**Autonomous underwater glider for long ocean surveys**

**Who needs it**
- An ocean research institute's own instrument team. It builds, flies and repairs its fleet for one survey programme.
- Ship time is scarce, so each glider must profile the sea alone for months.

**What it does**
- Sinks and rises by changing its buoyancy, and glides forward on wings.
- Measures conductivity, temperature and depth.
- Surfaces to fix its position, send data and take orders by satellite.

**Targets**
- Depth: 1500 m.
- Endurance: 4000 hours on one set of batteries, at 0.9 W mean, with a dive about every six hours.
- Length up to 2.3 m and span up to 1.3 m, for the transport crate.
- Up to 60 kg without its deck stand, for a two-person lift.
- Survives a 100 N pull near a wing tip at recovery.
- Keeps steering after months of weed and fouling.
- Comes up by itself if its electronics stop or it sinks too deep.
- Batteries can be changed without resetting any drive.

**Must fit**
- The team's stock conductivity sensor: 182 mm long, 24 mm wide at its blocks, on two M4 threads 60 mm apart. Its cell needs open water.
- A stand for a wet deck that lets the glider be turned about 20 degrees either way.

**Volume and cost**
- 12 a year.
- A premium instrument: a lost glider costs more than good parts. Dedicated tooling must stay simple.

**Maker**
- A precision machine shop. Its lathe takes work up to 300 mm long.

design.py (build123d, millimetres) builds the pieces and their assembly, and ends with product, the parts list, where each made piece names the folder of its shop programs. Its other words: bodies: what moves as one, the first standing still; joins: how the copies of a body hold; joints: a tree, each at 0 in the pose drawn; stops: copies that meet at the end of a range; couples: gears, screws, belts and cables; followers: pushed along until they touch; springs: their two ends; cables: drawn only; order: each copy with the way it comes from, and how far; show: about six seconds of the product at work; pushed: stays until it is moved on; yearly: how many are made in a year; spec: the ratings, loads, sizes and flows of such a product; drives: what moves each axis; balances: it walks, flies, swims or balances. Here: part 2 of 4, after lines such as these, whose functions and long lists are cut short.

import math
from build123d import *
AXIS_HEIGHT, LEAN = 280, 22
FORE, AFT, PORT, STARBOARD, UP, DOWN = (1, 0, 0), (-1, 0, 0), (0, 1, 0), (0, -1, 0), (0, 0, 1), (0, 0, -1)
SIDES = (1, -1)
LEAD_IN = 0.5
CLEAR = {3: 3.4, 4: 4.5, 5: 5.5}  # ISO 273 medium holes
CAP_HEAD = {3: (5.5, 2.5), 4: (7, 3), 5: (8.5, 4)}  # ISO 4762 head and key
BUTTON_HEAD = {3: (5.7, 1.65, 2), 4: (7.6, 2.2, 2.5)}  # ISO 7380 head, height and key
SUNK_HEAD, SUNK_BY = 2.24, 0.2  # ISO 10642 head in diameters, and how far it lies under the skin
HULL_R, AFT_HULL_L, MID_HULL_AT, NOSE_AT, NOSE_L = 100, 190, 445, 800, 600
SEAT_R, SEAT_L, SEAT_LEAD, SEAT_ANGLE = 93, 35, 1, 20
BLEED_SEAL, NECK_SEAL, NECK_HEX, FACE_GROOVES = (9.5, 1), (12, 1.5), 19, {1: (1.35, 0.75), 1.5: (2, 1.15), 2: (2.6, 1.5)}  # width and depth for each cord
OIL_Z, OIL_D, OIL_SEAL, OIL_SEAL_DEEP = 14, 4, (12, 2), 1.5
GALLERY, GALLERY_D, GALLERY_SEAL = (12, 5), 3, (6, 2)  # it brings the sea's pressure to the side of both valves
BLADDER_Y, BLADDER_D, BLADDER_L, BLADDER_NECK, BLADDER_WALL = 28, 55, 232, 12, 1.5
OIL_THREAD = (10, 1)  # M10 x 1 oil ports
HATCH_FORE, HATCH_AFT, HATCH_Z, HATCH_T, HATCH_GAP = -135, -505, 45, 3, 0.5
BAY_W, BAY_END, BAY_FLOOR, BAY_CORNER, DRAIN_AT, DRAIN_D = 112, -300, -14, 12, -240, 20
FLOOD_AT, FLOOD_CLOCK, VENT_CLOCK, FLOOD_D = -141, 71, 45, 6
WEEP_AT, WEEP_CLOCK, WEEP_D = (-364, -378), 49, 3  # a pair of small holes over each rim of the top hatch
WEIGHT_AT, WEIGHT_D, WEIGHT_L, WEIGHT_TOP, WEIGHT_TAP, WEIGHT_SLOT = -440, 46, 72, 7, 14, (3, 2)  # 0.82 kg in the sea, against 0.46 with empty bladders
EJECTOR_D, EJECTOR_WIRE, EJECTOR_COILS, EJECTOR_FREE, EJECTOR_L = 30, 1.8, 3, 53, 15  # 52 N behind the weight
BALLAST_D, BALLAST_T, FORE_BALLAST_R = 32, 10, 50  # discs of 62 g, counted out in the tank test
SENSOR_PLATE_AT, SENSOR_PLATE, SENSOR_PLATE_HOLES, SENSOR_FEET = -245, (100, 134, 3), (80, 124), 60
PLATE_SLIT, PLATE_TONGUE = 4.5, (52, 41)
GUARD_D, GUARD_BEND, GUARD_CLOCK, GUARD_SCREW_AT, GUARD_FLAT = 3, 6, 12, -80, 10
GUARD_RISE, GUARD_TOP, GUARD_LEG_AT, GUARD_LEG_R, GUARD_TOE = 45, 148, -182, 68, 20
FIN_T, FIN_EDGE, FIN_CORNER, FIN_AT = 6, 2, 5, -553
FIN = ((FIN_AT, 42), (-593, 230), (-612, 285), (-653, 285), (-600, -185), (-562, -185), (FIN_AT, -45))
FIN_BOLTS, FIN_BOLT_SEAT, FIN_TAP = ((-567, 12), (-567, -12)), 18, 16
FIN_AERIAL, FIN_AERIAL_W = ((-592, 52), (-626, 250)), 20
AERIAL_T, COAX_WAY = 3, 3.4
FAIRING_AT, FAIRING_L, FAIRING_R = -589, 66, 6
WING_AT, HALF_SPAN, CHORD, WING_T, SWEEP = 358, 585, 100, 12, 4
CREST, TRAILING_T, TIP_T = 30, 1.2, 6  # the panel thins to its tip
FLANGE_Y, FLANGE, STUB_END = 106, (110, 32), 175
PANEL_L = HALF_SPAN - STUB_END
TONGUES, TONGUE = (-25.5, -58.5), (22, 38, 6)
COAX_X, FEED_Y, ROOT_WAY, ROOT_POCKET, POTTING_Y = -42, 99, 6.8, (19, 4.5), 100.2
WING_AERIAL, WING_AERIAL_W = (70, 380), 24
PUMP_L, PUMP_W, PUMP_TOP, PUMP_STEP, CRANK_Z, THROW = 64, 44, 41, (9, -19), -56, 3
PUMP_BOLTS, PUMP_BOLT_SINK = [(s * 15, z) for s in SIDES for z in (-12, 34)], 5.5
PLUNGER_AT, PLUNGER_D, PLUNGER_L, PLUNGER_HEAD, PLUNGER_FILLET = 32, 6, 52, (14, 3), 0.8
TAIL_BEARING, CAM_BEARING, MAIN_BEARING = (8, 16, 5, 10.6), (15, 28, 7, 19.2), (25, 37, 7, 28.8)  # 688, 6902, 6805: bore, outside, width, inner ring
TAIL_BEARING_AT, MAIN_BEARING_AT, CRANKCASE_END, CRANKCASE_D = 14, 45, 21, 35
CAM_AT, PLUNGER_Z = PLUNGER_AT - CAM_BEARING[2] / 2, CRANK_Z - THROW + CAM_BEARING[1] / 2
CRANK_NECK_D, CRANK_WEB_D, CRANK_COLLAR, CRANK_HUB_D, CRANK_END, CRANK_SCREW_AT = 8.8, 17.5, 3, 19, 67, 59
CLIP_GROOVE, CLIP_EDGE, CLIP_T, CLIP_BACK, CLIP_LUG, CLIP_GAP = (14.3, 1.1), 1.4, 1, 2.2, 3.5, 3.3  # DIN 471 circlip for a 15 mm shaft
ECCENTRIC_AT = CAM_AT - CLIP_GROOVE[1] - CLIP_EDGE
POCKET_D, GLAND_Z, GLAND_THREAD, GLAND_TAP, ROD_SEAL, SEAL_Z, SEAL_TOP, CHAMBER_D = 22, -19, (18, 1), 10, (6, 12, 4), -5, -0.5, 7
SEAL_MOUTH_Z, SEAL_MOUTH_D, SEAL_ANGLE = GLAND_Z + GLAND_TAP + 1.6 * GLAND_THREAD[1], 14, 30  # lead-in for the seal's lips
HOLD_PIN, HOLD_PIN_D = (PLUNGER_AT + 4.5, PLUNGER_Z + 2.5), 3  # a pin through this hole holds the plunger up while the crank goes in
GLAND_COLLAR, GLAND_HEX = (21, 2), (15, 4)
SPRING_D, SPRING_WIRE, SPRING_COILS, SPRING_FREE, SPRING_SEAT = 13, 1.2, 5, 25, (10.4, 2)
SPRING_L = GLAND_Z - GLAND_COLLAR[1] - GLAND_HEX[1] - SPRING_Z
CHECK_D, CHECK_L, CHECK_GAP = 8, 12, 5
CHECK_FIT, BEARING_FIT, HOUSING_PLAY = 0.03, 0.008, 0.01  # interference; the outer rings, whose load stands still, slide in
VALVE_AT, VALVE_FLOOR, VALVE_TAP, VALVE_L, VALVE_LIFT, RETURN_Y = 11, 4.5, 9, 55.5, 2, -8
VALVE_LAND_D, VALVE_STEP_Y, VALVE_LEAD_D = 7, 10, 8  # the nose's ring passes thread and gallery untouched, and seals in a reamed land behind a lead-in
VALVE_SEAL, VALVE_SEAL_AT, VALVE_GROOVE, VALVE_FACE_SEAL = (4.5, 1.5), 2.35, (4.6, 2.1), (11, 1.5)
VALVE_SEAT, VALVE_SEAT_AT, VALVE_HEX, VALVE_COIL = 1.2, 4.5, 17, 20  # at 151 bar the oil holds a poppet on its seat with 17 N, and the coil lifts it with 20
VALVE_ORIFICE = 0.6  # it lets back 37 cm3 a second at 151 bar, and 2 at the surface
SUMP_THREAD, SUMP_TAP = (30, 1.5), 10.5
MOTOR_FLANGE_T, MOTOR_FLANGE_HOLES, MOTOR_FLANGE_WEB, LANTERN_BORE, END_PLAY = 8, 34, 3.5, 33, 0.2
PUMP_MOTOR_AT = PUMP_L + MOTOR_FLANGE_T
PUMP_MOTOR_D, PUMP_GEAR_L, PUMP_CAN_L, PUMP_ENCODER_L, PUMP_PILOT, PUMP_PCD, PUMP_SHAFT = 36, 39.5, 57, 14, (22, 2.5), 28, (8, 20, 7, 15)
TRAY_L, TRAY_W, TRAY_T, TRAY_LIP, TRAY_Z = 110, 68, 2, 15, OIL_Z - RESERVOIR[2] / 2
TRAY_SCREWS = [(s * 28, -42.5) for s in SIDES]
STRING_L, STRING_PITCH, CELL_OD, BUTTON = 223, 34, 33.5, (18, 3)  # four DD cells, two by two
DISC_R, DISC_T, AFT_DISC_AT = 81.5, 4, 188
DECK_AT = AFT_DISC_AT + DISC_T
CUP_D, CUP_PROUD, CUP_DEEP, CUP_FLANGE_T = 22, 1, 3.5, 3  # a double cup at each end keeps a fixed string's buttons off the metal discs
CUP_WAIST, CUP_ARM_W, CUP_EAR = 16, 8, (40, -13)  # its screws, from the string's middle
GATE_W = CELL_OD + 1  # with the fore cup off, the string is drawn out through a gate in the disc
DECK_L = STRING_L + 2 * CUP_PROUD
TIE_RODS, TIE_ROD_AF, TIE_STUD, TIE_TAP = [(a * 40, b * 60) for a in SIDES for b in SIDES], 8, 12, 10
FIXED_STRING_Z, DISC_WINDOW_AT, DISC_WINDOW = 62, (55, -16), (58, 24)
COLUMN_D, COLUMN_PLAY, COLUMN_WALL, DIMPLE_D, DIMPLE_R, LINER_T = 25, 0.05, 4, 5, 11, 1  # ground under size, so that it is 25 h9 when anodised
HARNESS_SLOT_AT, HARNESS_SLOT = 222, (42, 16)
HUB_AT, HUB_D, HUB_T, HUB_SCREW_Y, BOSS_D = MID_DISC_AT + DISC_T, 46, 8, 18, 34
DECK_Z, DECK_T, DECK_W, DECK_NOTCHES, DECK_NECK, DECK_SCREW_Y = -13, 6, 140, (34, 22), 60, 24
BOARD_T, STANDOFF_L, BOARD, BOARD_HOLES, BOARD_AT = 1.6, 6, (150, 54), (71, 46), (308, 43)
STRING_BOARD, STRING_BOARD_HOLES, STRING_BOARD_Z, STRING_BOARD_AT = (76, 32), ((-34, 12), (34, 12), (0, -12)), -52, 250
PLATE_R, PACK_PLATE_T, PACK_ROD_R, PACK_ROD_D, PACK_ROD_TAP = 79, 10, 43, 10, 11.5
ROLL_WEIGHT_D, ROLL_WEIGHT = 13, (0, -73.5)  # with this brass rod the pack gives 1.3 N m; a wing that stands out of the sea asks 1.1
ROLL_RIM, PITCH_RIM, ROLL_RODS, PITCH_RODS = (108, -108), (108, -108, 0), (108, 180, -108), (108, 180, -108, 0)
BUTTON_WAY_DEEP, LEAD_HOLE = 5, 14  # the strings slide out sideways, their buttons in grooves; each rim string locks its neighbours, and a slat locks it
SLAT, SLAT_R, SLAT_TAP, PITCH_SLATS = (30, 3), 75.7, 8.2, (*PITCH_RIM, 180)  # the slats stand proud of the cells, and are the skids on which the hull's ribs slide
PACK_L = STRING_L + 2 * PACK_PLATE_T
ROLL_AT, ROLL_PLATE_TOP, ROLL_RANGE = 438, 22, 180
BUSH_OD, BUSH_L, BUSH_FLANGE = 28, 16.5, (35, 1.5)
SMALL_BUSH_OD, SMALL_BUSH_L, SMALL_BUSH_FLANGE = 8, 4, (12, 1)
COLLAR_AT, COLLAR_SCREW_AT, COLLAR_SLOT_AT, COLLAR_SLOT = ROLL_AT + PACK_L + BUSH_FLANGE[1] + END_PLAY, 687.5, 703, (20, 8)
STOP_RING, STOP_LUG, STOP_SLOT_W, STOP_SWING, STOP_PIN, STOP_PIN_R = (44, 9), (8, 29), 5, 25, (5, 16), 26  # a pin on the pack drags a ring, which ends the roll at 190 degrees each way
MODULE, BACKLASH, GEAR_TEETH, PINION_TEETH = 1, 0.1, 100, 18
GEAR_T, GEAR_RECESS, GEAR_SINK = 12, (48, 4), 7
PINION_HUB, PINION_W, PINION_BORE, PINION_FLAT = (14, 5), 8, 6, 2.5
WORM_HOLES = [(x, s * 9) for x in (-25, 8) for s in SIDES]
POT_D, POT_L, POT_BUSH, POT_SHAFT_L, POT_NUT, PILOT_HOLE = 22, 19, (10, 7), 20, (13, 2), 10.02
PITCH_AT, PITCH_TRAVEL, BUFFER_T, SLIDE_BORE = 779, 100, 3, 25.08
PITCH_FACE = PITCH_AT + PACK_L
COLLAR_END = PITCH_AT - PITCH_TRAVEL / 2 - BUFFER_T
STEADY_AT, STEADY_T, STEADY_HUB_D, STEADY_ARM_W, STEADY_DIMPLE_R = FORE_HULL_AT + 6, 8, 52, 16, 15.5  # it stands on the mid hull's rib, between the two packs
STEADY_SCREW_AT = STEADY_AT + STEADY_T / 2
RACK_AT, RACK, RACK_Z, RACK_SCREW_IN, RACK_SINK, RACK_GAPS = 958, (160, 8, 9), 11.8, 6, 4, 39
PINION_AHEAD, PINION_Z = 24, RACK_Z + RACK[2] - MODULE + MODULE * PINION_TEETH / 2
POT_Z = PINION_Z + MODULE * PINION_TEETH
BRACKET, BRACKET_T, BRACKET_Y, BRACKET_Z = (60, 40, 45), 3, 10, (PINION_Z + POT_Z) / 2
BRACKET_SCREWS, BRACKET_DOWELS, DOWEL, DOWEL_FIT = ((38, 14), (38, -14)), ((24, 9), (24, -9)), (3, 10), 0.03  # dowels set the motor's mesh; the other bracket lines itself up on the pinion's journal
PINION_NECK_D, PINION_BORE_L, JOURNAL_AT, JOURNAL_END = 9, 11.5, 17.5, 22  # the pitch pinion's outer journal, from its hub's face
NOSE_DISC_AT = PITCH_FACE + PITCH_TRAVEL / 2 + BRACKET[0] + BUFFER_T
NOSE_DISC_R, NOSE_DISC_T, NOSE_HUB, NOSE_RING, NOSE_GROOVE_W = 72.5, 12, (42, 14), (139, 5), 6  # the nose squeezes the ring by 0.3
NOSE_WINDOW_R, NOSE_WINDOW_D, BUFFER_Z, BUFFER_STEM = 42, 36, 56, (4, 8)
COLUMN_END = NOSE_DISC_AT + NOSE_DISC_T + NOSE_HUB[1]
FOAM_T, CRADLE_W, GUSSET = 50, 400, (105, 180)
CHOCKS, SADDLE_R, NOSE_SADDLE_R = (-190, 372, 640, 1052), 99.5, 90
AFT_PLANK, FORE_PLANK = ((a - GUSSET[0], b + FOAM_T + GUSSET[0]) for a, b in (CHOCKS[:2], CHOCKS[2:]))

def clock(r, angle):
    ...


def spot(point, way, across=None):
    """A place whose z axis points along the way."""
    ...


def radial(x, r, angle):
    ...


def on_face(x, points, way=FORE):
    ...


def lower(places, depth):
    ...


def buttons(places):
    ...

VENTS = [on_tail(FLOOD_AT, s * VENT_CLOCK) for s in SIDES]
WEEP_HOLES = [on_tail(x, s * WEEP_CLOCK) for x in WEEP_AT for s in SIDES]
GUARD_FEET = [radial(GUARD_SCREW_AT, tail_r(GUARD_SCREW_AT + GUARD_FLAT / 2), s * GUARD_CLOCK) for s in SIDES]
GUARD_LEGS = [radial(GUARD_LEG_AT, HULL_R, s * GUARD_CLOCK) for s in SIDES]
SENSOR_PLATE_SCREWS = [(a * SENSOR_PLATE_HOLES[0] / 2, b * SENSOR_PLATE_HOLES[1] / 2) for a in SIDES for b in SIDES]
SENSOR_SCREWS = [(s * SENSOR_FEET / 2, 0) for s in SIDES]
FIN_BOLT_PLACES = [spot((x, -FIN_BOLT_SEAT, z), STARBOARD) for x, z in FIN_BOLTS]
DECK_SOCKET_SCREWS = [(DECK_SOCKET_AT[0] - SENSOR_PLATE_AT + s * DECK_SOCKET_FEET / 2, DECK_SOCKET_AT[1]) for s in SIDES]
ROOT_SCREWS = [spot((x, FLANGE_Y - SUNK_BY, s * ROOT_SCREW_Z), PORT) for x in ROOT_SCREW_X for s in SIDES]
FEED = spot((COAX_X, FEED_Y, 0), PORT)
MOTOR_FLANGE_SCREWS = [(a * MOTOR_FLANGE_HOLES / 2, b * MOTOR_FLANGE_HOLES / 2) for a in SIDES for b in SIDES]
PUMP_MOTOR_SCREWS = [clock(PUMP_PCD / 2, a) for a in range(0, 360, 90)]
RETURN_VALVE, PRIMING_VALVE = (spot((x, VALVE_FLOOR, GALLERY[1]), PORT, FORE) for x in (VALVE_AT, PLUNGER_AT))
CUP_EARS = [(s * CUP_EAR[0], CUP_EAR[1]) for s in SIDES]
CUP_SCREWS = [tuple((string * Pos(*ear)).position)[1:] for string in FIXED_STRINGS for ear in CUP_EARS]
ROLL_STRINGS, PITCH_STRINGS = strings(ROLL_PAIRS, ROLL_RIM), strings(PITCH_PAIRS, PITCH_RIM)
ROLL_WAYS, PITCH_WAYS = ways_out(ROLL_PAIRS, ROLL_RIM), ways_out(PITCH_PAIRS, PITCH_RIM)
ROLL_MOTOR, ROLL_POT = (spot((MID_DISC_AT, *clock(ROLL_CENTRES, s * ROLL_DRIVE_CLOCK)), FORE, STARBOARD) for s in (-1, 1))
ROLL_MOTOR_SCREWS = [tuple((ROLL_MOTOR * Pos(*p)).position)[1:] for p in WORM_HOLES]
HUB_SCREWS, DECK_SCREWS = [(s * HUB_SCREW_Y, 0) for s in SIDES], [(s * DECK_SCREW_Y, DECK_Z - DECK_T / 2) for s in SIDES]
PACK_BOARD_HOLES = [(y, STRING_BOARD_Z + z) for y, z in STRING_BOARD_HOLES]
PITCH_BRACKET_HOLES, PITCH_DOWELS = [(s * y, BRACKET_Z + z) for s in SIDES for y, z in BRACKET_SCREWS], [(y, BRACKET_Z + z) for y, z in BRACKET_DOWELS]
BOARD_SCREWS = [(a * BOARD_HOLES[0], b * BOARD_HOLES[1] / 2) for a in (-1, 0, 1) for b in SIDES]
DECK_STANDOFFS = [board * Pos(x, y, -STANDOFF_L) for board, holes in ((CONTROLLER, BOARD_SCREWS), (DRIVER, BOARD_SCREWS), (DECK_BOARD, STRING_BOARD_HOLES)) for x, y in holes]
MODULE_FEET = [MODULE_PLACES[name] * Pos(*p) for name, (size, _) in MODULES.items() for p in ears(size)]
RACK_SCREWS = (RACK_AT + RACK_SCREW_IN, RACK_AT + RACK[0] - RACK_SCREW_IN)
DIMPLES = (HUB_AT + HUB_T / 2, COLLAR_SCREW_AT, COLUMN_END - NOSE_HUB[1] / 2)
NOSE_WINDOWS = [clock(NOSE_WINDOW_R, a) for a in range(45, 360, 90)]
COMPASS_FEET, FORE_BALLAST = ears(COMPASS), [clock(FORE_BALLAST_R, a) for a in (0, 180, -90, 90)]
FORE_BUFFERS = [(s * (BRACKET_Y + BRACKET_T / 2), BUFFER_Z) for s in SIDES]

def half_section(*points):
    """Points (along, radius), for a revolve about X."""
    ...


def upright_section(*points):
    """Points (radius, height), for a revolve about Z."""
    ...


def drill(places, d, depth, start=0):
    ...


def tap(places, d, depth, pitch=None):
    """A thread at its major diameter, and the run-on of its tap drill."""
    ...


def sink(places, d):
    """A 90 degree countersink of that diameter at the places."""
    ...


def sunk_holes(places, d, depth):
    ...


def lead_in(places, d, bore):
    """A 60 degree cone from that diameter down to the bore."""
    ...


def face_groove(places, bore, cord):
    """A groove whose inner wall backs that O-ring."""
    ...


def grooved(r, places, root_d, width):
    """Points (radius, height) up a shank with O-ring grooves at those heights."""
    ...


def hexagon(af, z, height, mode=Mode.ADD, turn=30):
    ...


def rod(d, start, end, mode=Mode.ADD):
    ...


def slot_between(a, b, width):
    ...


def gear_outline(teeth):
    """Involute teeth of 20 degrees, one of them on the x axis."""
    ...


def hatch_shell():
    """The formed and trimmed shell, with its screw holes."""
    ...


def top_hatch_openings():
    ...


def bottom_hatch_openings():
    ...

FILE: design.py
def make_top_hatch():
    with BuildPart() as hatch:
        hatch_shell()
        extrude(top_hatch_openings(), amount=HULL_R, mode=Mode.SUBTRACT)
        drill(GUARD_LEGS, GUARD_D + 1, HULL_R - GUARD_LEG_R)
        drill(VENTS, FLOOD_D, 2 * HATCH_T, -1)  # they let the air out of the bay
        drill(WEEP_HOLES, WEEP_D, 2 * HATCH_T, -1)
    return hatch.part


def make_bottom_hatch():
    with BuildPart() as hatch:
        hatch_shell()
        for x, d in bottom_hatch_openings():
            drill([Pos(x, 0, HULL_R)], d, HULL_R)
    return hatch.part


def sensor_plate_plan():
    with BuildSketch() as plan:
        RectangleRounded(*SENSOR_PLATE[:2], 5)
        with Locations((SENSOR_PLATE_HOLES[0] / 2, BAY_W / 2 - 1)):
            RectangleRounded(*PLATE_TONGUE, 5, align=(Align.MIN, Align.MAX))  # carries the deck socket
        with Locations(*SENSOR_PLATE_SCREWS, *SENSOR_SCREWS, *DECK_SOCKET_SCREWS):
            Circle(CLEAR[4] / 2, mode=Mode.SUBTRACT)
        with GridLocations(0, BAY_W / 2 + 18, 1, 2):
            SlotOverall(SENSOR_FEET + 10, 30, mode=Mode.SUBTRACT)  # cable ways
        with GridLocations(0, SENSOR_PLATE[1], 1, 2):
            Rectangle(PLATE_SLIT, BAY_W / 2, mode=Mode.SUBTRACT)  # the leads go in from the side
    return plan.sketch


def make_sensor_plate():
    with BuildPart() as plate:
        extrude(sensor_plate_plan(), amount=SENSOR_PLATE[2])
    return plate.part


def guard_path():
    """Corners of the guard's centre line, from its screw hole."""
    low, high = GUARD_D / 2, GUARD_TOP - GUARD_FEET[0].position.Z / math.cos(math.radians(GUARD_CLOCK))
    leg = GUARD_LEG_AT - GUARD_SCREW_AT
    return [(GUARD_FLAT / 2, low), (-GUARD_TOE, low), (-GUARD_TOE - (high - low) / math.tan(math.radians(GUARD_RISE)), high), (leg, high), (leg, high + GUARD_LEG_R - GUARD_TOP)]


def make_sensor_guard():
    flat = (1.96 * GUARD_D, 0.4 * GUARD_D)
    round_at = -GUARD_FLAT / 2 - 1.2 * GUARD_D
    with BuildPart() as guard:
        with BuildLine(Plane.XZ) as path:
            FilletPolyline((round_at, GUARD_D / 2), *guard_path()[1:], radius=GUARD_BEND)
        with BuildSketch(Plane.YZ.offset(round_at)) as wire:
            with Locations((0, GUARD_D / 2)):
                Circle(GUARD_D / 2)
        sweep(path=path.line)
        with BuildSketch(Plane.YZ.offset(-GUARD_FLAT / 2)) as foot:
            Rectangle(*flat, align=(Align.CENTER, Align.MIN))
        extrude(amount=GUARD_FLAT)
        loft([foot.sketch, wire.sketch])
        drill([Pos(0, 0, GUARD_D)], 3.2, GUARD_D)
    return guard.part


def make_drop_weight():
    with BuildPart() as weight:
        rod(WEIGHT_D, -WEIGHT_L, 0)
        chamfer(weight.edges().filter_by(GeomType.CIRCLE), 2)
        tap([Pos()], 6, WEIGHT_TAP)
        with Locations((0, 0, -WEIGHT_L)):
            Box(WEIGHT_D, WEIGHT_SLOT[0], 2 * WEIGHT_SLOT[1], mode=Mode.SUBTRACT)  # to screw it onto the release
    return weight.part


def coil(d, wire, length):
    with BuildPart() as spring:
        rod(d, 0, length)
        Hole(d / 2 - wire)
    return spring.part


def make_ejector_spring():
    return coil(EJECTOR_D, EJECTOR_WIRE, EJECTOR_L)


def make_ballast_disc():
    with BuildPart() as disc:
        rod(BALLAST_D, 0, BALLAST_T)
        Hole(CLEAR[5] / 2)
    return disc.part


# Fin and wings

def fin_plan():
    with BuildSketch() as plan:
        Polygon(*FIN, align=None)
        fillet(plan.vertices(), FIN_CORNER)
    return plan.sketch


def fin_pocket():
    """Room for the aerial and its lead."""
    with BuildSketch() as pocket:
        add(slot_between(*FIN_AERIAL, FIN_AERIAL_W + 0.4))
        with Locations((FIN_AERIAL[0][0], HATCH_Z + COAX_WAY / 2)):
            Rectangle(FIN_AT - FIN_AERIAL[0][0], COAX_WAY, align=(Align.MIN, Align.CENTER))
    return pocket.sketch


def fin_skin(side):
    with BuildPart() as skin:
        extrude(Plane.XZ * fin_plan(), amount=FIN_T / 2, dir=(0, side, 0))
        fillet(skin.faces().sort_by(Axis.Y)[-1 if side > 0 else 0].edges(), FIN_EDGE)
        extrude(Plane.XZ * fin_pocket(), amount=(AERIAL_T + 0.1) / 2, both=True, mode=Mode.SUBTRACT)
        drill(FIN_BOLT_PLACES, CLEAR[4], 2 * FIN_BOLT_SEAT)
    return skin.part


def make_port_fin_skin():
    return fin_skin(1)


def make_starboard_fin_skin():
    with BuildPart() as skin:
        add(mirror(make_port_fin_skin(), Plane.XZ, mode=Mode.PRIVATE))
    return skin.part


def make_fin_fairing():
    with BuildPart() as fairing:
        with BuildSketch():
            Ellipse(FAIRING_L / 2, FAIRING_R)
            split(bisect_by=Plane.XZ, keep=Keep.BOTTOM)
        revolve(axis=Axis.X, revolution_arc=180)
    return fairing.part


def aerofoil(thickness=WING_T, whole=False):
    """An elliptic nose to the crest and an arc to the trailing edge; the leading edge is the origin."""
    with BuildSketch() as foil:
        with BuildLine():
            EllipticalCenterArc((-CREST, 0), CREST, thickness / 2)
            TangentArc((-CREST, thickness / 2), (-CHORD, TRAILING_T / 2), tangent=(-1, 0))
            Polyline((-CHORD, TRAILING_T / 2), (-CHORD, 0), (0, 0))
        make_face()
        if whole:
            mirror(about=Plane.XZ)
    return foil.sketch


def wing_aerial_line():
    return [(COAX_X - y * math.tan(math.radians(SWEEP)), y) for y in WING_AERIAL]


def wing_pockets():
    """Plan and depth of the rooms for the tongues, and for the aerial with its lead."""
    with BuildSketch() as tongues:
        with Locations(*((x, 0) for x in TONGUES)):
            RectangleRounded(TONGUE[0] + 0.2, 2 * (TONGUE[1] + 3), 2.6)
    with BuildSketch() as aerial:
        add(slot_between(*wing_aerial_line(), WING_AERIAL_W + 0.4))
        with Locations((COAX_X, 0)):
            Rectangle(COAX_WAY, 2 * WING_AERIAL[0])
    return (tongues.sketch, (TONGUE[2] + 0.1) / 2), (aerial.sketch, (AERIAL_T + 0.1) / 2)


def make_wing_skin():
    """Upper skin of the port wing, lower skin of the starboard wing."""
    with BuildPart() as skin:
        loft([Plane.XZ * aerofoil(), Pos(-PANEL_L * math.tan(math.radians(SWEEP)), PANEL_L, 0) * (Plane.XZ * aerofoil(TIP_T))], ruled=True)
        for plan, depth in wing_pockets():
            extrude(plan, amount=depth, dir=UP, mode=Mode.SUBTRACT)
    return skin.part


def make_mirrored_wing_skin():
    with BuildPart() as skin:
        add(mirror(make_wing_skin(), Plane.XY, mode=Mode.PRIVATE))
    return skin.part


def make_wing_root():
    """Its flange is a saddle on the hull, screwed on from outside; the origin is on the hull's axis."""
    with BuildPart() as root:
        with BuildSketch(Plane.XZ.offset(-FLANGE_Y)):
            with Locations((-CHORD / 2, 0)):
                RectangleRounded(*FLANGE, 5)
        extrude(amount=FLANGE_Y - SEAT_R)
        Cylinder(HULL_R, 3 * CHORD, rotation=(0, 90, 0), mode=Mode.SUBTRACT)
        extrude(Plane.XZ.offset(-FLANGE_Y) * aerofoil(whole=True), amount=STUB_END - FLANGE_Y, dir=PORT)
        with Locations(*((x, STUB_END + TONGUE[1] / 2, 0) for x in TONGUES)):
            Box(*TONGUE)
        sunk_holes(ROOT_SCREWS, 5, FLANGE_Y - SEAT_R)
        drill([FEED], ROOT_POCKET[0], 0, -ROOT_POCKET[1])
        drill([FEED], ROOT_WAY, 0, FEED_Y - STUB_END)
    return root.part


# Oil pump

def make_pump_body():
    bottom = CRANK_Z - PUMP_W / 2
    port, sump, crank = on_face(0, [(0, OIL_Z)], AFT), on_face(PUMP_L, [(0, OIL_Z)]), on_face(PUMP_L, [(0, CRANK_Z)])
    barrel = [spot((PLUNGER_AT, 0, GLAND_Z), DOWN)]
    valves = lower([RETURN_VALVE, PRIMING_VALVE], VALVE_FLOOR - PUMP_W / 2)
    with BuildPart() as body:
        with BuildSketch(Plane.YZ):
            with Locations((0, (PUMP_TOP + bottom) / 2)):
                RectangleRounded(PUMP_W, PUMP_TOP - bottom, 3)
        extrude(amount=PUMP_L)
        with Locations((PUMP_STEP[0], 0, PUMP_STEP[1])):
            Box(PUMP_L, 2 * PUMP_W, 2 * PUMP_L, align=(Align.MAX, Align.CENTER, Align.MAX), mode=Mode.SUBTRACT)
        drill(on_face(PUMP_L, PUMP_BOLTS), CLEAR[5], PUMP_L)
        drill(on_face(PUMP_L, PUMP_BOLTS), 10, PUMP_BOLT_SINK)
        drill(crank, MAIN_BEARING[1] + HOUSING_PLAY, PUMP_L - MAIN_BEARING_AT)
        drill(crank, CRANKCASE_D, PUMP_L - CRANKCASE_END)
        drill(crank, TAIL_BEARING[1] + HOUSING_PLAY, PUMP_L - TAIL_BEARING_AT)
        sink(lower(crank, PUMP_L - CRANKCASE_END), TAIL_BEARING[1] + 2 * LEAD_IN)
        drill(crank, TAIL_BEARING[1] - 2, PUMP_L - TAIL_BEARING_AT + 1)  # clear of the inner ring
        chamfer(body.faces().sort_by(Axis.X)[-1].edges().sort_by(SortBy.LENGTH).filter_by(GeomType.CIRCLE)[-1], LEAD_IN)
        tap(on_face(PUMP_L, [(y, CRANK_Z + z) for y, z in MOTOR_FLANGE_SCREWS]), 4, 9.5)
        drill(barrel, POCKET_D, 0, bottom - GLAND_Z)
        tap(barrel, GLAND_THREAD[0], GLAND_TAP, GLAND_THREAD[1])
        with Locations((PLUNGER_AT, 0, SEAL_MOUTH_Z)):
            Cone(SEAL_MOUTH_D / 2, ROD_SEAL[1] / 2, (SEAL_MOUTH_D - ROD_SEAL[1]) / 2 / math.tan(math.radians(SEAL_ANGLE)), align=(Align.CENTER, Align.CENTER, Align.MIN), mode=Mode.SUBTRACT)
        drill(barrel, ROD_SEAL[1], SEAL_TOP - GLAND_Z)
        drill(barrel, CHAMBER_D, OIL_Z - GLAND_Z)
        drill([spot((HOLD_PIN[0], PUMP_W / 2, HOLD_PIN[1]), PORT)], HOLD_PIN_D, PUMP_W / 2)
        drill(port, OIL_SEAL[0] + 2 * OIL_SEAL[1], OIL_SEAL_DEEP)
        drill(port, CHECK_D, PLUNGER_AT - CHECK_GAP)
        drill(port, GALLERY_D, PUMP_L)
        tap(sump, SUMP_THREAD[0], SUMP_TAP, SUMP_THREAD[1])
        drill(sump, CHECK_D, PUMP_L - PLUNGER_AT - CHECK_GAP)
        drill(on_face(0, [GALLERY], AFT), GALLERY_SEAL[0] + 2 * GALLERY_SEAL[1], OIL_SEAL_DEEP)
        drill(on_face(0, [GALLERY], AFT), GALLERY_D, PLUNGER_AT)
        tap(valves, OIL_THREAD[0], VALVE_TAP, OIL_THREAD[1])
        drill(valves, OIL_THREAD[0] - OIL_THREAD[1], PUMP_W / 2 - VALVE_STEP_Y)
        lead_in(lower(valves, PUMP_W / 2 - VALVE_STEP_Y), VALVE_LEAD_D, VALVE_LAND_D)
        drill(valves, VALVE_LAND_D, PUMP_W / 2 - VALVE_FLOOR)
        drill(valves[:1], GALLERY_D, PUMP_W / 2 - RETURN_Y)  # the return valve's nose drains to the sump
        drill(on_face(PUMP_L, [(RETURN_Y, GALLERY[1])]), OIL_D, PUMP_L - VALVE_AT)
        drill(valves[1:], GALLERY_D, PUMP_W / 2)  # the priming valve floods the chamber at the sea's pressure, which crushes an air lock
    return body.part


def make_motor_flange():
    """Its lantern pilots in the crankcase and backs the main bearing."""
    r, end = MAIN_BEARING[1] / 2 - 0.02, MAIN_BEARING_AT + MAIN_BEARING[2] + END_PLAY - PUMP_L
    with BuildPart() as flange:
        with BuildSketch(Plane.YZ):
            RectangleRounded(PUMP_W, PUMP_W, 3)
        extrude(amount=MOTOR_FLANGE_T)
        revolve(half_section((0, r), (end + LEAD_IN, r), (end, r - LEAD_IN), (end, LANTERN_BORE / 2), (0, LANTERN_BORE / 2)), Axis.X)
        drill(on_face(MOTOR_FLANGE_T, [(0, 0)]), PUMP_PILOT[0] + 0.1, MOTOR_FLANGE_T)
        drill(on_face(MOTOR_FLANGE_T, MOTOR_FLANGE_SCREWS), CLEAR[4], MOTOR_FLANGE_T)
        drill(on_face(MOTOR_FLANGE_T, PUMP_MOTOR_SCREWS), CLEAR[3], MOTOR_FLANGE_T)
        drill(on_face(MOTOR_FLANGE_T, PUMP_MOTOR_SCREWS), 6.5, MOTOR_FLANGE_T - end, MOTOR_FLANGE_WEB)
        drill([radial(CRANK_SCREW_AT - PUMP_L, r, 180)], 5, r)  # for the crank's set screw
    return flange.part


def crank_outline(cam_d, stock=0):
    """Half section of what is turned, with that diameter where the eccentric is and that stock on the journals."""
    tail, main = TAIL_BEARING_AT + TAIL_BEARING[2], MAIN_BEARING_AT + MAIN_BEARING[2]
    tail_r, main_r = ((bearing[0] + BEARING_FIT) / 2 + stock for bearing in (TAIL_BEARING, MAIN_BEARING))
    return [(TAIL_BEARING_AT, tail_r - LEAD_IN), (TAIL_BEARING_AT + LEAD_IN, tail_r), (tail, tail_r), (tail, CRANK_NECK_D / 2), (ECCENTRIC_AT, CRANK_NECK_D / 2), (ECCENTRIC_AT, cam_d / 2),
            (MAIN_BEARING_AT - CRANK_COLLAR, cam_d / 2), (MAIN_BEARING_AT - CRANK_COLLAR, MAIN_BEARING[3] / 2), (MAIN_BEARING_AT, MAIN_BEARING[3] / 2), (MAIN_BEARING_AT, main_r),
            (main, main_r), (main + 1, CRANK_HUB_D / 2), (CRANK_END - LEAD_IN, CRANK_HUB_D / 2), (CRANK_END, CRANK_HUB_D / 2 - LEAD_IN)]


def make_crank():
    cam_r, web_at = (CAM_BEARING[0] + BEARING_FIT) / 2, CAM_AT + CAM_BEARING[2]
    with BuildPart() as crank:
        revolve(half_section((TAIL_BEARING_AT, 0), *crank_outline(TAIL_BEARING[0]), (CRANK_END, 0)), Axis.X)
        groove = [(ECCENTRIC_AT + CLIP_EDGE, cam_r), (ECCENTRIC_AT + CLIP_EDGE, CLIP_GROOVE[0] / 2), (CAM_AT, CLIP_GROOVE[0] / 2), (CAM_AT, cam_r)]
        eccentric = half_section((ECCENTRIC_AT, 0), (ECCENTRIC_AT, cam_r), *groove, (web_at, cam_r), (web_at, CRANK_WEB_D / 2),
                                 (MAIN_BEARING_AT - CRANK_COLLAR, CRANK_WEB_D / 2), (MAIN_BEARING_AT - CRANK_COLLAR, 0))
        revolve(Pos(0, 0, -THROW) * eccentric, Axis((0, 0, -THROW), FORE))
        drill(on_face(CRANK_END, [(0, 0)]), PUMP_SHAFT[0] + 0.02, CRANK_END - PUMP_MOTOR_AT + PUMP_SHAFT[1] + 2)
        drill([radial(CRANK_SCREW_AT, CRANK_HUB_D / 2, 180)], 4, CRANK_HUB_D / 2)
    return crank.part


def plunger_outline(d=PLUNGER_D - 0.03):
    """From the tip down to the head."""
    return [(d / 2 - LEAD_IN, PLUNGER_L), (d / 2, PLUNGER_L - 1.5), (d / 2, PLUNGER_HEAD[1]), (PLUNGER_HEAD[0] / 2, PLUNGER_HEAD[1]), (PLUNGER_HEAD[0] / 2, 0)]


def make_plunger():
    with BuildPart() as plunger:
        revolve(upright_section((0, PLUNGER_L), *plunger_outline(), (0, 0)))
        fillet(plunger.edges().filter_by(GeomType.CIRCLE).group_by(Axis.Z)[1].sort_by(SortBy.RADIUS)[0], PLUNGER_FILLET)
    return plunger.part


def gland_outline():
    """From the nose that backs the seal down to the collar."""
    nose, thread, top = ROD_SEAL[1] / 2 - 0.02, GLAND_THREAD[0] / 2, SEAL_Z - GLAND_Z
    start = GLAND_TAP - 1.5 * GLAND_THREAD[1]
    return [(nose - LEAD_IN, top), (nose, top - LEAD_IN), (nose, start), (thread - 0.7, start), (thread, start - 0.7), (thread, 2), (thread - 0.8, 2), (thread - 0.8, 0), (GLAND_COLLAR[0] / 2, 0)]


def make_gland():
    with BuildPart() as gland:
        revolve(upright_section((0, SEAL_Z - GLAND_Z), *gland_outline(), (GLAND_COLLAR[0] / 2, -GLAND_COLLAR[1]), (0, -GLAND_COLLAR[1])))
        hexagon(GLAND_HEX[0], -GLAND_COLLAR[1], -GLAND_HEX[1])
        rod(SPRING_SEAT[0], -GLAND_COLLAR[1], -GLAND_COLLAR[1] - GLAND_HEX[1] - SPRING_SEAT[1])
        Hole(PLUNGER_D / 2)
    return gland.part


def make_plunger_spring():
    return coil(SPRING_D, SPRING_WIRE, SPRING_L)


def make_bladder_tray():
    with BuildPart() as tray:
        with BuildSketch(Plane.XZ) as profile:
            Polygon((-TRAY_L, 0), (-TRAY_L, -TRAY_T), (-TRAY_T, -TRAY_T), (-TRAY_T, -TRAY_LIP), (0, -TRAY_LIP), (0, 0), align=None)
            for corner, radius in (((0, 0), 2 * TRAY_T), ((-TRAY_T, -TRAY_T), TRAY_T)):
                fillet(profile.vertices().sort_by_distance(corner)[0], radius)
        extrude(amount=TRAY_W / 2, both=True)
        fillet(tray.edges().filter_by(Axis.Z).group_by(Axis.X)[0], 10)
        drill(on_face(0, [(y, z - TRAY_Z) for y, z in TRAY_SCREWS]), CLEAR[4], TRAY_T)
    return tray.part


# Frame

def tie_rod(length):
    with BuildPart() as tie:
        hexagon(TIE_ROD_AF, 0, length, turn=0)
        revolve(upright_section((0, 0), (1.9, 0), (1.9, -1.5), (2.5, -1.5), (2.5, LEAD_IN - TIE_STUD), (2.5 - LEAD_IN, -TIE_STUD), (0, -TIE_STUD)))
        tap([Pos(0, 0, length)], 5, TIE_TAP)
    return tie.part


def make_aft_tie_rod():
    return tie_rod(AFT_DISC_AT)


def make_fore_tie_rod():
    return tie_rod(DECK_L)

def cup_plan(arms=False):
    """Two rings on a waist; the flange also has two arms."""
    with BuildSketch() as plan:
        with GridLocations(STRING_PITCH, 0, 2, 1):
            Circle(CUP_D / 2)
        Rectangle(STRING_PITCH, CUP_WAIST)
        for side, ear in zip(SIDES, CUP_EARS if arms else ()):
            add(slot_between((side * STRING_PITCH / 2, 0), ear, CUP_ARM_W))
        fillet([corner for corner in plan.vertices() if any(abs((Vector(corner) - (side * STRING_PITCH / 2, 0)).length - CUP_D / 2) < 0.01 for side in SIDES)
                and abs(corner.Y) > 0.01], 3)
    return plan.sketch


def make_cell_cup():
    with BuildPart() as cup:
        extrude(cup_plan(), amount=CUP_PROUD + DISC_T, dir=DOWN)
        extrude(Pos(0, 0, -CUP_PROUD - DISC_T) * cup_plan(arms=True), amount=CUP_FLANGE_T, dir=DOWN)
        drill([Pos(side * STRING_PITCH / 2, 0) for side in SIDES], BUTTON[0] + 0.2, CUP_DEEP)
        drill([Pos(*ear) for ear in CUP_EARS], CLEAR[3], CUP_PROUD + DISC_T + CUP_FLANGE_T)
    return cup.part


def frame_disc_plan():
    with BuildSketch() as plan:
        Circle(DISC_R)
        with Locations(*((0, s * (FIXED_STRING_Z + GATE_W / 2)) for s in SIDES)):
            RectangleRounded(STRING_PITCH + GATE_W, 2 * GATE_W, GATE_W / 2, mode=Mode.SUBTRACT)
        fillet(plan.vertices().group_by(Axis.Y)[0] + plan.vertices().group_by(Axis.Y)[-1], 1)
        with Locations(*((s * DISC_WINDOW_AT[0], DISC_WINDOW_AT[1]) for s in SIDES)):
            SlotOverall(*DISC_WINDOW, rotation=90, mode=Mode.SUBTRACT)
    return plan.sketch


def frame_disc_holes():
    """Diameter and places of the plain holes."""
    pilots = [tuple(place.position)[1:] for place in (ROLL_MOTOR, ROLL_POT)]
    return (COLUMN_D + 0.1, [(0, 0)]), (PILOT_HOLE, pilots), (CLEAR[5], TIE_RODS), (CLEAR[4], HUB_SCREWS), (CLEAR[3], ROLL_MOTOR_SCREWS + DECK_SCREWS)


def make_frame_disc():
    with BuildPart() as disc:
        extrude(Plane.YZ * frame_disc_plan(), amount=DISC_T)
        for d, points in (*frame_disc_holes(), (4, TRAY_SCREWS), (3, CUP_SCREWS)):
            drill(on_face(DISC_T, points), d, DISC_T)
    return disc.part


def make_column():
    def top(x, z=COLUMN_D / 2):
        return Pos(x - AFT_DISC_AT, 0, z)

    length, r = COLUMN_END - AFT_DISC_AT, COLUMN_D / 2
    with BuildPart() as column:
        revolve(half_section((0, r - COLUMN_WALL), (length, r - COLUMN_WALL), (length, r - COLUMN_PLAY / 2), (0, r - COLUMN_PLAY / 2)), Axis.X)
        with Locations(top(RACK_AT + RACK[0] / 2, RACK_Z + 1)):
            Box(RACK[0] + 0.4, COLUMN_D, 2, mode=Mode.SUBTRACT)  # seat of the rack
        for x, size in ((HARNESS_SLOT_AT, HARNESS_SLOT), (COLLAR_SLOT_AT, COLLAR_SLOT)):
            with BuildSketch(Plane(top(x))):
                SlotOverall(*size)
            extrude(amount=-r, mode=Mode.SUBTRACT)
        drill([top(x) for x in RACK_SCREWS], 3, r)
        drill([top(x) for x in DIMPLES], DIMPLE_D, r - DIMPLE_R)
    return column.part


def bored(outline, d=COLUMN_D + 0.05):
    """Closes an outline round a bore with a lead-in at each end."""
    start, end, r = outline[0][0], outline[-1][0], d / 2
    return half_section(*outline, (end, r + LEAD_IN), (end - LEAD_IN, r), (start + LEAD_IN, r), (start, r + LEAD_IN))


def hub_outline():
    end = ROLL_AT - BUSH_FLANGE[1] - END_PLAY - HUB_AT
    return [(0, HUB_D / 2), (HUB_T, HUB_D / 2), (HUB_T, BOSS_D / 2), (end - LEAD_IN, BOSS_D / 2), (end, BOSS_D / 2 - LEAD_IN)]


def make_column_hub():
    with BuildPart() as hub:
        revolve(bored(hub_outline()), Axis.X)
        drill(on_face(HUB_T, HUB_SCREWS), 4, HUB_T)
        drill([radial(HUB_T / 2, HUB_D / 2, 0)], 4, HUB_D / 2)
    return hub.part


def make_thrust_collar():
    with BuildPart() as collar:
        revolve(bored([(0, BOSS_D / 2), (COLLAR_END - COLLAR_AT, BOSS_D / 2)]), Axis.X)
        drill([radial(COLLAR_SCREW_AT - COLLAR_AT, BOSS_D / 2, 0)], 4, BOSS_D / 2)
        drill([radial(STEADY_SCREW_AT - COLLAR_AT, BOSS_D / 2, 0)], DIMPLE_D, BOSS_D / 2 - STEADY_DIMPLE_R)
        with BuildSketch(Plane.XY.offset(BOSS_D / 2)):
            with Locations((COLLAR_SLOT_AT - COLLAR_AT, 0)):
                SlotOverall(*COLLAR_SLOT)
        extrude(amount=-BOSS_D / 2, mode=Mode.SUBTRACT)
    return collar.part


def make_steady():
    with BuildPart() as steady:
        with BuildSketch(Plane.YZ) as plan:
            for turn in (45, -45):
                Rectangle(3 * DISC_R, STEADY_ARM_W, rotation=turn)
            Circle(STEADY_HUB_D / 2)
            fillet(plan.vertices().sort_by_distance((0, 0))[:8], 6)
            Circle(DISC_R, mode=Mode.INTERSECT)
            Circle(BOSS_D / 2 + 0.05, mode=Mode.SUBTRACT)
        extrude(amount=STEADY_T)
        drill([radial(STEADY_T / 2, STEADY_HUB_D / 2, 0)], 4, STEADY_HUB_D / 2, -1)
    return steady.part


def stop_slot_end():
    """How far from the middle the slot ends, so that the collar's set screw lets the ring swing."""
    r = STOP_RING[0] / 2
    return r * math.sin(math.radians(STOP_SWING) + math.asin(2 / r))


def make_stop_ring():
    with BuildPart() as ring:
        with BuildSketch(Plane.YZ) as plan:
            Circle(STOP_RING[0] / 2)
            Rectangle(STOP_LUG[1], STOP_LUG[0], align=(Align.MAX, Align.CENTER))
            fillet(plan.vertices().group_by(Axis.X)[1], 2)
            Circle(BOSS_D / 2 + 0.15, mode=Mode.SUBTRACT)
        extrude(amount=STOP_RING[1] / 2, both=True)
        with BuildSketch():
            SlotOverall(2 * stop_slot_end(), STOP_SLOT_W, rotation=90)
        extrude(amount=STOP_RING[0], mode=Mode.SUBTRACT)
    return ring.part


def make_nose_disc():
    a, b, end = (NOSE_DISC_T - NOSE_GROOVE_W) / 2, (NOSE_DISC_T + NOSE_GROOVE_W) / 2, NOSE_DISC_T + NOSE_HUB[1]
    with BuildPart() as disc:
        revolve(bored([(0, NOSE_DISC_R), (a, NOSE_DISC_R), (a, NOSE_RING[0] / 2), (b, NOSE_RING[0] / 2), (b, NOSE_DISC_R), (NOSE_DISC_T - 1, NOSE_DISC_R), (NOSE_DISC_T, NOSE_DISC_R - 1),
                       (NOSE_DISC_T, NOSE_HUB[0] / 2), (end, NOSE_HUB[0] / 2)]), Axis.X)
        drill(on_face(NOSE_DISC_T, NOSE_WINDOWS), NOSE_WINDOW_D, NOSE_DISC_T)
        drill(on_face(NOSE_DISC_T, COMPASS_FEET), 3, NOSE_DISC_T)
        drill(on_face(NOSE_DISC_T, FORE_BUFFERS), BUFFER_STEM[0], NOSE_DISC_T)
        drill(on_face(NOSE_DISC_T, FORE_BALLAST), 5, NOSE_DISC_T)
        drill([radial(DIMPLES[2] - NOSE_DISC_AT, NOSE_HUB[0] / 2, 0)], 4, NOSE_HUB[0] / 2)
    return disc.part


def deck_holes():
    return [(place.position.X - DECK_AT, place.position.Y) for place in DECK_STANDOFFS + MODULE_FEET]


def deck_edge_holes():
    return [place for x, way in ((0, AFT), (DECK_L, FORE)) for place in on_face(x, [(y, -DECK_T / 2) for y, _ in DECK_SCREWS], way)]


def make_deck():
    with BuildPart() as deck:
        with BuildSketch():
            Rectangle(DECK_L, DECK_W, align=(Align.MIN, Align.CENTER))
            for x, length in zip((0, DECK_L), DECK_NOTCHES):
                with Locations(*((x, s * DECK_W / 2) for s in SIDES)):
                    RectangleRounded(2 * length, DECK_W - DECK_NECK, 6, mode=Mode.SUBTRACT)  # cable ways
        extrude(amount=-DECK_T)
        drill([Pos(*p) for p in deck_holes()], 3, DECK_T)
        tap(deck_edge_holes(), 3, 9)
    return deck.part


def board(size, holes):
    with BuildPart() as laminate:
        with BuildSketch():
            RectangleRounded(*size, 2)
            with Locations(*holes):
                Circle(1.6, mode=Mode.SUBTRACT)
        extrude(amount=BOARD_T)
    return laminate.part


def make_controller_board():
    return board(BOARD, BOARD_SCREWS)


def make_driver_board():
    return board(BOARD, BOARD_SCREWS)


def make_string_board():
    return board(STRING_BOARD, STRING_BOARD_HOLES)


# Battery packs

def button_ways(places, ways):
    """A groove from each button to the rim."""
    with BuildSketch() as grooves:
        for place, angle in zip(places, ways):
            for button in buttons([place]):
                add(slot_between(button, tuple(Vector(button) + Vector(clock(PLATE_R, angle)))[:2], BUTTON[0] + 0.2))
    return Plane.YZ * grooves.sketch


def slat_holes(angles, x=PACK_PLATE_T / 2, r=SLAT_R):
    return [radial(x, r, angle) for angle in angles]


def pack_features(places, ways, rods, slats):
    """The cells lie against the face at x = 0."""
    extrude(button_ways(places, ways), amount=BUTTON_WAY_DEEP, dir=FORE, mode=Mode.SUBTRACT)
    with Locations(*slat_holes(slats)):
        Box(2 * PACK_PLATE_T, PLATE_R, PLATE_R, align=(Align.CENTER, Align.CENTER, Align.MIN), mode=Mode.SUBTRACT)
    tap(slat_holes(slats), 3, SLAT_TAP)
    drill(on_face(PACK_PLATE_T, buttons(places)), LEAD_HOLE, PACK_PLATE_T)
    drill(on_face(PACK_PLATE_T, [clock(PACK_ROD_R, a) for a in rods]), CLEAR[4], PACK_PLATE_T)
    drill(on_face(PACK_PLATE_T, PACK_BOARD_HOLES), 3, PACK_PLATE_T)


def slat_plan():
    with BuildSketch() as plan:
        RectangleRounded(PACK_L, SLAT[0], 3)
    return plan.sketch


def slat_screws():
    return [Pos(side * (PACK_L - PACK_PLATE_T) / 2, 0, SLAT[1] - SUNK_BY) for side in SIDES]


def make_pack_slat():
    with BuildPart() as slat:
        extrude(slat_plan(), amount=SLAT[1])
        sunk_holes(slat_screws(), 3, SLAT[1])
    return slat.part


def make_roll_plate():
    with BuildPart() as plate:
        with BuildSketch(Plane.YZ) as plan:
            Circle(PLATE_R)
            with Locations((0, ROLL_PLATE_TOP)):
                Rectangle(2 * PLATE_R, PLATE_R, align=(Align.CENTER, Align.MIN), mode=Mode.SUBTRACT)
            fillet(plan.vertices().group_by(Axis.Y)[-1], 10)
            Circle(BUSH_OD / 2, mode=Mode.SUBTRACT)
        extrude(amount=PACK_PLATE_T)
        pack_features(ROLL_STRINGS, ROLL_WAYS, ROLL_RODS, ROLL_RIM)
        drill(on_face(PACK_PLATE_T, [ROLL_WEIGHT]), CLEAR[4], PACK_PLATE_T)
        drill(on_face(PACK_PLATE_T, [(STOP_PIN_R, 0)]), STOP_PIN[0] - DOWEL_FIT, PACK_PLATE_T)
    return plate.part


def keyway_plan():
    """It runs on the rack's flanks."""
    with BuildSketch() as plan:
        RectangleRounded(RACK[1] + 0.2, RACK_Z + RACK[2] + 3, 3, align=(Align.CENTER, Align.MIN))
    return plan.sketch


def make_pitch_plate():
    with BuildPart() as plate:
        with BuildSketch(Plane.YZ):
            Circle(PLATE_R)
            Circle(SLIDE_BORE / 2, mode=Mode.SUBTRACT)
            add(keyway_plan(), mode=Mode.SUBTRACT)
        extrude(amount=PACK_PLATE_T)
        pack_features(PITCH_STRINGS, PITCH_WAYS, PITCH_RODS, PITCH_SLATS)
        drill(on_face(PACK_PLATE_T, PITCH_BRACKET_HOLES), 4, PACK_PLATE_T)
        drill(on_face(PACK_PLATE_T, PITCH_DOWELS), DOWEL[0] - DOWEL_FIT, PACK_PLATE_T)
    return plate.part


def pack_rod(d):
    with BuildPart() as spacer:
        rod(d, 0, STRING_L)
        chamfer(spacer.edges().filter_by(GeomType.CIRCLE), LEAD_IN)
        tap([spot((0, 0, 0), DOWN), Pos(0, 0, STRING_L)], 4, PACK_ROD_TAP)
    return spacer.part


def make_pack_rod():
    return pack_rod(PACK_ROD_D)


def make_roll_weight():
    return pack_rod(ROLL_WEIGHT_D)


def make_roll_gear():
    screws = on_face(0, [clock(PACK_ROD_R, a) for a in ROLL_RODS], AFT)
    with BuildPart() as gear:
        extrude(Plane.YZ * gear_outline(GEAR_TEETH), amount=GEAR_T, dir=FORE)
        drill(on_face(0, [(0, 0)], AFT), BUSH_FLANGE[0] + 0.1, GEAR_T)
        drill(on_face(0, [(0, 0)], AFT), *GEAR_RECESS)
        drill(screws, CLEAR[4], GEAR_T)
        drill(screws, 7.5, GEAR_SINK)
    return gear.part


def pinion_blank():
    rod(PINION_HUB[0], 0, PINION_HUB[1])
    extrude(Pos(0, 0, PINION_HUB[1]) * gear_outline(PINION_TEETH), amount=PINION_W, dir=UP)
    drill([spot((PINION_HUB[0] / 2, 0, PINION_HUB[1] / 2), FORE)], 3, PINION_HUB[0] / 2)


def make_pinion():
    with BuildPart() as pinion:
        pinion_blank()
        Hole(PINION_BORE / 2 + 0.01)
    return pinion.part


def make_pitch_pinion():
    """Its journal runs in the far bracket and takes the tooth load off the motor's shaft."""
    neck, r = PINION_HUB[1] + PINION_W, PINION_BORE / 2 - 0.01
    with BuildPart() as pinion:
        pinion_blank()
        revolve(upright_section((0, neck), (PINION_NECK_D / 2, neck), (PINION_NECK_D / 2, JOURNAL_AT), (r, JOURNAL_AT), (r, JOURNAL_END - LEAD_IN), (r - LEAD_IN, JOURNAL_END), (0, JOURNAL_END)))
        rod(PINION_BORE + 0.02, 0, PINION_BORE_L, Mode.SUBTRACT)
    return pinion.part


def rack_gaps():
    middle = PITCH_FACE + PINION_AHEAD - RACK_AT
    return [middle + (k - RACK_GAPS // 2) * math.pi * MODULE for k in range(RACK_GAPS)]


def make_rack():
    flank, half = math.tan(math.radians(20)), (math.pi * MODULE / 2 + BACKLASH) / 2
    screws = [Pos(x - RACK_AT, 0, RACK[2]) for x in RACK_SCREWS]
    with BuildPart() as rack:
        Box(*RACK, align=(Align.MIN, Align.CENTER, Align.MIN))
        with BuildSketch(Plane.XZ):
            with Locations(*((x, RACK[2] - MODULE) for x in rack_gaps())):
                Polygon(*((s * (half + flank * z), z) for s, z in ((1, MODULE), (-1, MODULE), (-1, -1.25 * MODULE), (1, -1.25 * MODULE))), align=None)
        extrude(amount=RACK[1], both=True, mode=Mode.SUBTRACT)
        drill(screws, CLEAR[3], RACK[2])
        drill(screws, 6, RACK_SINK)
    return rack.part


def bracket_holes():
    """Pilot for the motor or potentiometer, seat of the pinion's bush, the motor's screws, and the screws and dowels in the foot."""
    shaft = spot((PINION_AHEAD, BRACKET_T, PINION_Z - BRACKET_Z), STARBOARD, AFT)
    bush = spot((PINION_AHEAD, 0, POT_Z - BRACKET_Z), STARBOARD, AFT)
    foot = [on_face(BRACKET_T, [(y - BRACKET_Y, z) for y, z in holes]) for holes in (BRACKET_SCREWS, BRACKET_DOWELS)]
    return [shaft * Pos(0, 0, BRACKET_T)], [bush], [shaft * Pos(x, y, BRACKET_T) for x, y in WORM_HOLES], *foot


def make_drive_bracket():
    with BuildPart() as bracket:
        with BuildSketch():
            Rectangle(BRACKET[0], BRACKET_T, align=Align.MIN)
            Rectangle(BRACKET_T, BRACKET[1], align=Align.MIN)
        extrude(amount=BRACKET[2] / 2, both=True)
        for places, d in zip(bracket_holes(), (PILOT_HOLE, SMALL_BUSH_OD, CLEAR[3], CLEAR[4], DOWEL[0] + 0.02)):
            drill(places, d, BRACKET_T)
    return bracket.part


# Cradles

def foam_slab(length):
    with BuildPart() as slab:
        Box(length, CRADLE_W, FOAM_T, align=(Align.MIN, Align.CENTER, Align.MIN))
    return slab.part


def make_aft_cradle_plank():
    return foam_slab(AFT_PLANK[1] - AFT_PLANK[0])


def make_fore_cradle_plank():
    return foam_slab(FORE_PLANK[1] - FORE_PLANK[0])


def make_cradle_middle_pad():
    return foam_slab(CHOCKS[1] - CHOCKS[0] - FOAM_T)


def make_cradle_end_pad():
    return foam_slab(GUSSET[0])


def chock(radius):
    with BuildPart() as block:
        with BuildSketch(Plane.YZ):
            Rectangle(CRADLE_W, AXIS_HEIGHT - FOAM_T, align=(Align.CENTER, Align.MAX))
            Circle(radius, mode=Mode.SUBTRACT)
        extrude(amount=FOAM_T)
    return block.part


def make_cradle_chock():
    return chock(SADDLE_R)


def make_cradle_nose_chock():
    return chock(NOSE_SADDLE_R)


def make_cradle_gusset():
    with BuildPart() as gusset:
        with BuildSketch(Plane.XZ):
            Polygon((0, 0), (GUSSET[0], 0), (0, GUSSET[1]), align=None)
        extrude(amount=FOAM_T / 2, both=True)
    return gusset.part


# Bought parts

def make_cap_screw(d, length):
    head, key = CAP_HEAD[d]
    with BuildPart() as screw:
        rod(d, -length, 0)
        rod(head, 0, d)
        hexagon(key, d, -0.55 * d, Mode.SUBTRACT)
    return screw.part


def make_button_screw(d, length):
    head, height, key = BUTTON_HEAD[d]
    with BuildPart() as screw:
        with BuildSketch(Plane.XZ):
            with BuildLine():
                Polyline((0.7 * key, height), (0, height), (0, -length), (d / 2, -length), (d / 2, 0), (head / 2, 0), (head / 2, 0.2 * height))
                RadiusArc((0.7 * key, height), (head / 2, 0.2 * height), 0.55 * head)
            make_face()
        revolve()
        hexagon(key, height, -0.65 * height, Mode.SUBTRACT)
    return screw.part


def make_countersunk_screw(d, length):
    head = SUNK_HEAD * d
    with BuildPart() as screw:
        revolve(upright_section((0, 0), (head / 2, 0), (d / 2, (d - head) / 2), (d / 2, -length), (0, -length)))
        hexagon(d / 2 + 0.5, 0, -0.45 * d, Mode.SUBTRACT)
    return screw.part


def make_set_screw(d, length):
    with BuildPart() as screw:
        rod(d, -length, 0)
        hexagon(d / 2, 0, -d / 2, Mode.SUBTRACT)
    return screw.part


def make_dowel(d, length):
    with BuildPart() as pin:
        rod(d, 0, length)
        chamfer(pin.edges().filter_by(GeomType.CIRCLE), d / 10)
    return pin.part


def make_nut(d, af, height):
    with BuildPart() as nut:
        hexagon(af, 0, height)
        Hole(d / 2)
    return nut.part


def make_washer(bore, outside, height):
    with BuildPart() as washer:
        rod(outside, 0, height)
        Hole(bore / 2)
    return washer.part


def make_o_ring(bore, cord):
    with BuildPart() as ring:
        Torus((bore + cord) / 2, cord / 2)
    return ring.part


def make_inner_ring(bearing):
    return make_washer(bearing[0], bearing[3], bearing[2])


def make_outer_ring(bearing):
    return make_washer(bearing[3] + 0.2, bearing[1], bearing[2])


def make_buffer():
    with BuildPart() as foot:
        Cone(4.2, 5, BUFFER_T, align=(Align.CENTER, Align.CENTER, Align.MAX))
        rod(BUFFER_STEM[0] + 0.2, 0, BUFFER_STEM[1])
    return foot.part


def make_screw_plug(d, pitch, length, collar, key):
    with BuildPart() as plug:
        revolve(upright_section((0, 3), (collar / 2 - 0.5, 3), (collar / 2, 2.5), (collar / 2, 0), (d / 2, 0), (d / 2, 0.7 * pitch - length), (d / 2 - 0.7 * pitch, -length), (0, -length)))
        hexagon(key, 3, -key, Mode.SUBTRACT)
        face_groove([spot((0, 0, 0), DOWN)], *BLEED_SEAL)
    return plug.part


def make_standoff(length, depth):
    with BuildPart() as standoff:
        hexagon(5.5, 0, length)
        rod(3, -6, 0)
        rod(3, length - depth, length, Mode.SUBTRACT)
    return standoff.part


def make_flanged_bush(bore, outside, length, flange, t):
    r, lead = outside / 2, 0.8 * t
    with BuildPart() as bush:
        revolve(upright_section((bore / 2 + 0.04, t), (flange / 2, t), (flange / 2, 0), (r, 0), (r, t - length + lead), (r - 0.6 * lead, t - length), (bore / 2 + 0.04, t - length)))
    return bush.part


def make_circlip():
    r = CLIP_GROOVE[0] / 2
    with BuildPart() as clip:
        with BuildSketch():
            with Locations((0, 0.2 * CLIP_BACK)):
                Circle(r + 0.8 * CLIP_BACK)
            Rectangle(CLIP_GAP + 2 * CLIP_LUG, r + CLIP_LUG, align=(Align.CENTER, Align.MAX))
            Circle(r + CLIP_LUG, mode=Mode.INTERSECT)
            Circle(r, mode=Mode.SUBTRACT)
            Rectangle(CLIP_GAP, 2 * r, align=(Align.CENTER, Align.MAX), mode=Mode.SUBTRACT)
            with Locations(*((s * (CLIP_GAP + CLIP_LUG) / 2, -1.17 * r) for s in SIDES)):
                Circle(0.85, mode=Mode.SUBTRACT)  # for the pliers
        extrude(amount=CLIP_T)
    return clip.part


def make_rod_seal():
    r, w, h = ROD_SEAL[0] / 2, (ROD_SEAL[1] - ROD_SEAL[0]) / 2, ROD_SEAL[2]
    lips = ((0.5, 0.55), (0.3, 1), (0.12, 1), (0, 0.82), (0.05, 0.4), (0.02, 0.06), (0.07, 0), (0.93, 0), (0.98, 0.06), (0.95, 0.4), (1, 0.82), (0.88, 1), (0.7, 1))
    with BuildPart() as seal:
        revolve(upright_section(*((r + a * w, b * h) for a, b in lips)))
    return seal.part


def make_check_valve():
    """Its ball is seated; oil passes toward +z."""
    with BuildPart() as valve:
        rod(CHECK_D + CHECK_FIT, 0, CHECK_L)
        chamfer(valve.edges().filter_by(GeomType.CIRCLE), 0.4)
        rod(3, 0, 4, Mode.SUBTRACT)
        rod(5, 7, CHECK_L, Mode.SUBTRACT)
    return valve.part


def make_oil_valve():
    """Pressure comes in at its side and holds the poppet on the seat in its nose."""
    face, thread, nose, neck, tip = PUMP_W / 2 - VALVE_FLOOR, OIL_THREAD[0] / 2, VALVE_LAND_D / 2 - 0.015, 3.3, 0.4
    with BuildPart() as valve:
        revolve(upright_section((0, tip), (nose, tip), *grooved(nose, [VALVE_SEAL_AT], *VALVE_GROOVE), (nose, VALVE_SEAT_AT), (neck, VALVE_SEAT_AT), (neck, face - 7), (thread, face - 7), (thread, face + 6),
                                (VALVE_COIL / 2, face + 6), (VALVE_COIL / 2, VALVE_L), (0, VALVE_L)))
        hexagon(VALVE_HEX, face, 6)
        face_groove([spot((0, 0, face), DOWN)], OIL_THREAD[0], VALVE_FACE_SEAL[1])
        for d, start in ((VALVE_ORIFICE, 0), (VALVE_SEAT, tip + 1), (4.06, VALVE_SEAT_AT)):
            rod(d, start, VALVE_L - 10, Mode.SUBTRACT)
        drill([spot((5, 0, VALVE_SEAT_AT + 1.5), FORE)], 2.6, 10)
    return valve.part


def make_valve_poppet():
    with BuildPart() as poppet:
        rod(4, VALVE_SEAT_AT, VALVE_L - 10 - VALVE_LIFT)
    return poppet.part


def make_outer_bladder():
    r = BLADDER_D / 2
    with BuildPart() as bag:
        for inset, mode in ((0, Mode.ADD), (BLADDER_WALL, Mode.SUBTRACT)):
            with BuildSketch(Plane.XZ):
                with Locations((0, BLADDER_NECK + BLADDER_L / 2)):
                    SlotOverall(BLADDER_L - 2 * inset, 2 * (r - inset), rotation=90)
                split(bisect_by=Plane.YZ)
            revolve(mode=mode)
        rod(OIL_THREAD[0], BLADDER_NECK - 1, BLADDER_NECK + r, Mode.SUBTRACT)
    return bag.part


def bladder_neck(thread, length, af, bore, reach):
    with BuildPart() as neck:
        rod(thread, -length, reach)
        hexagon(af, 0, 5)
        Hole(bore / 2)
    return neck.part
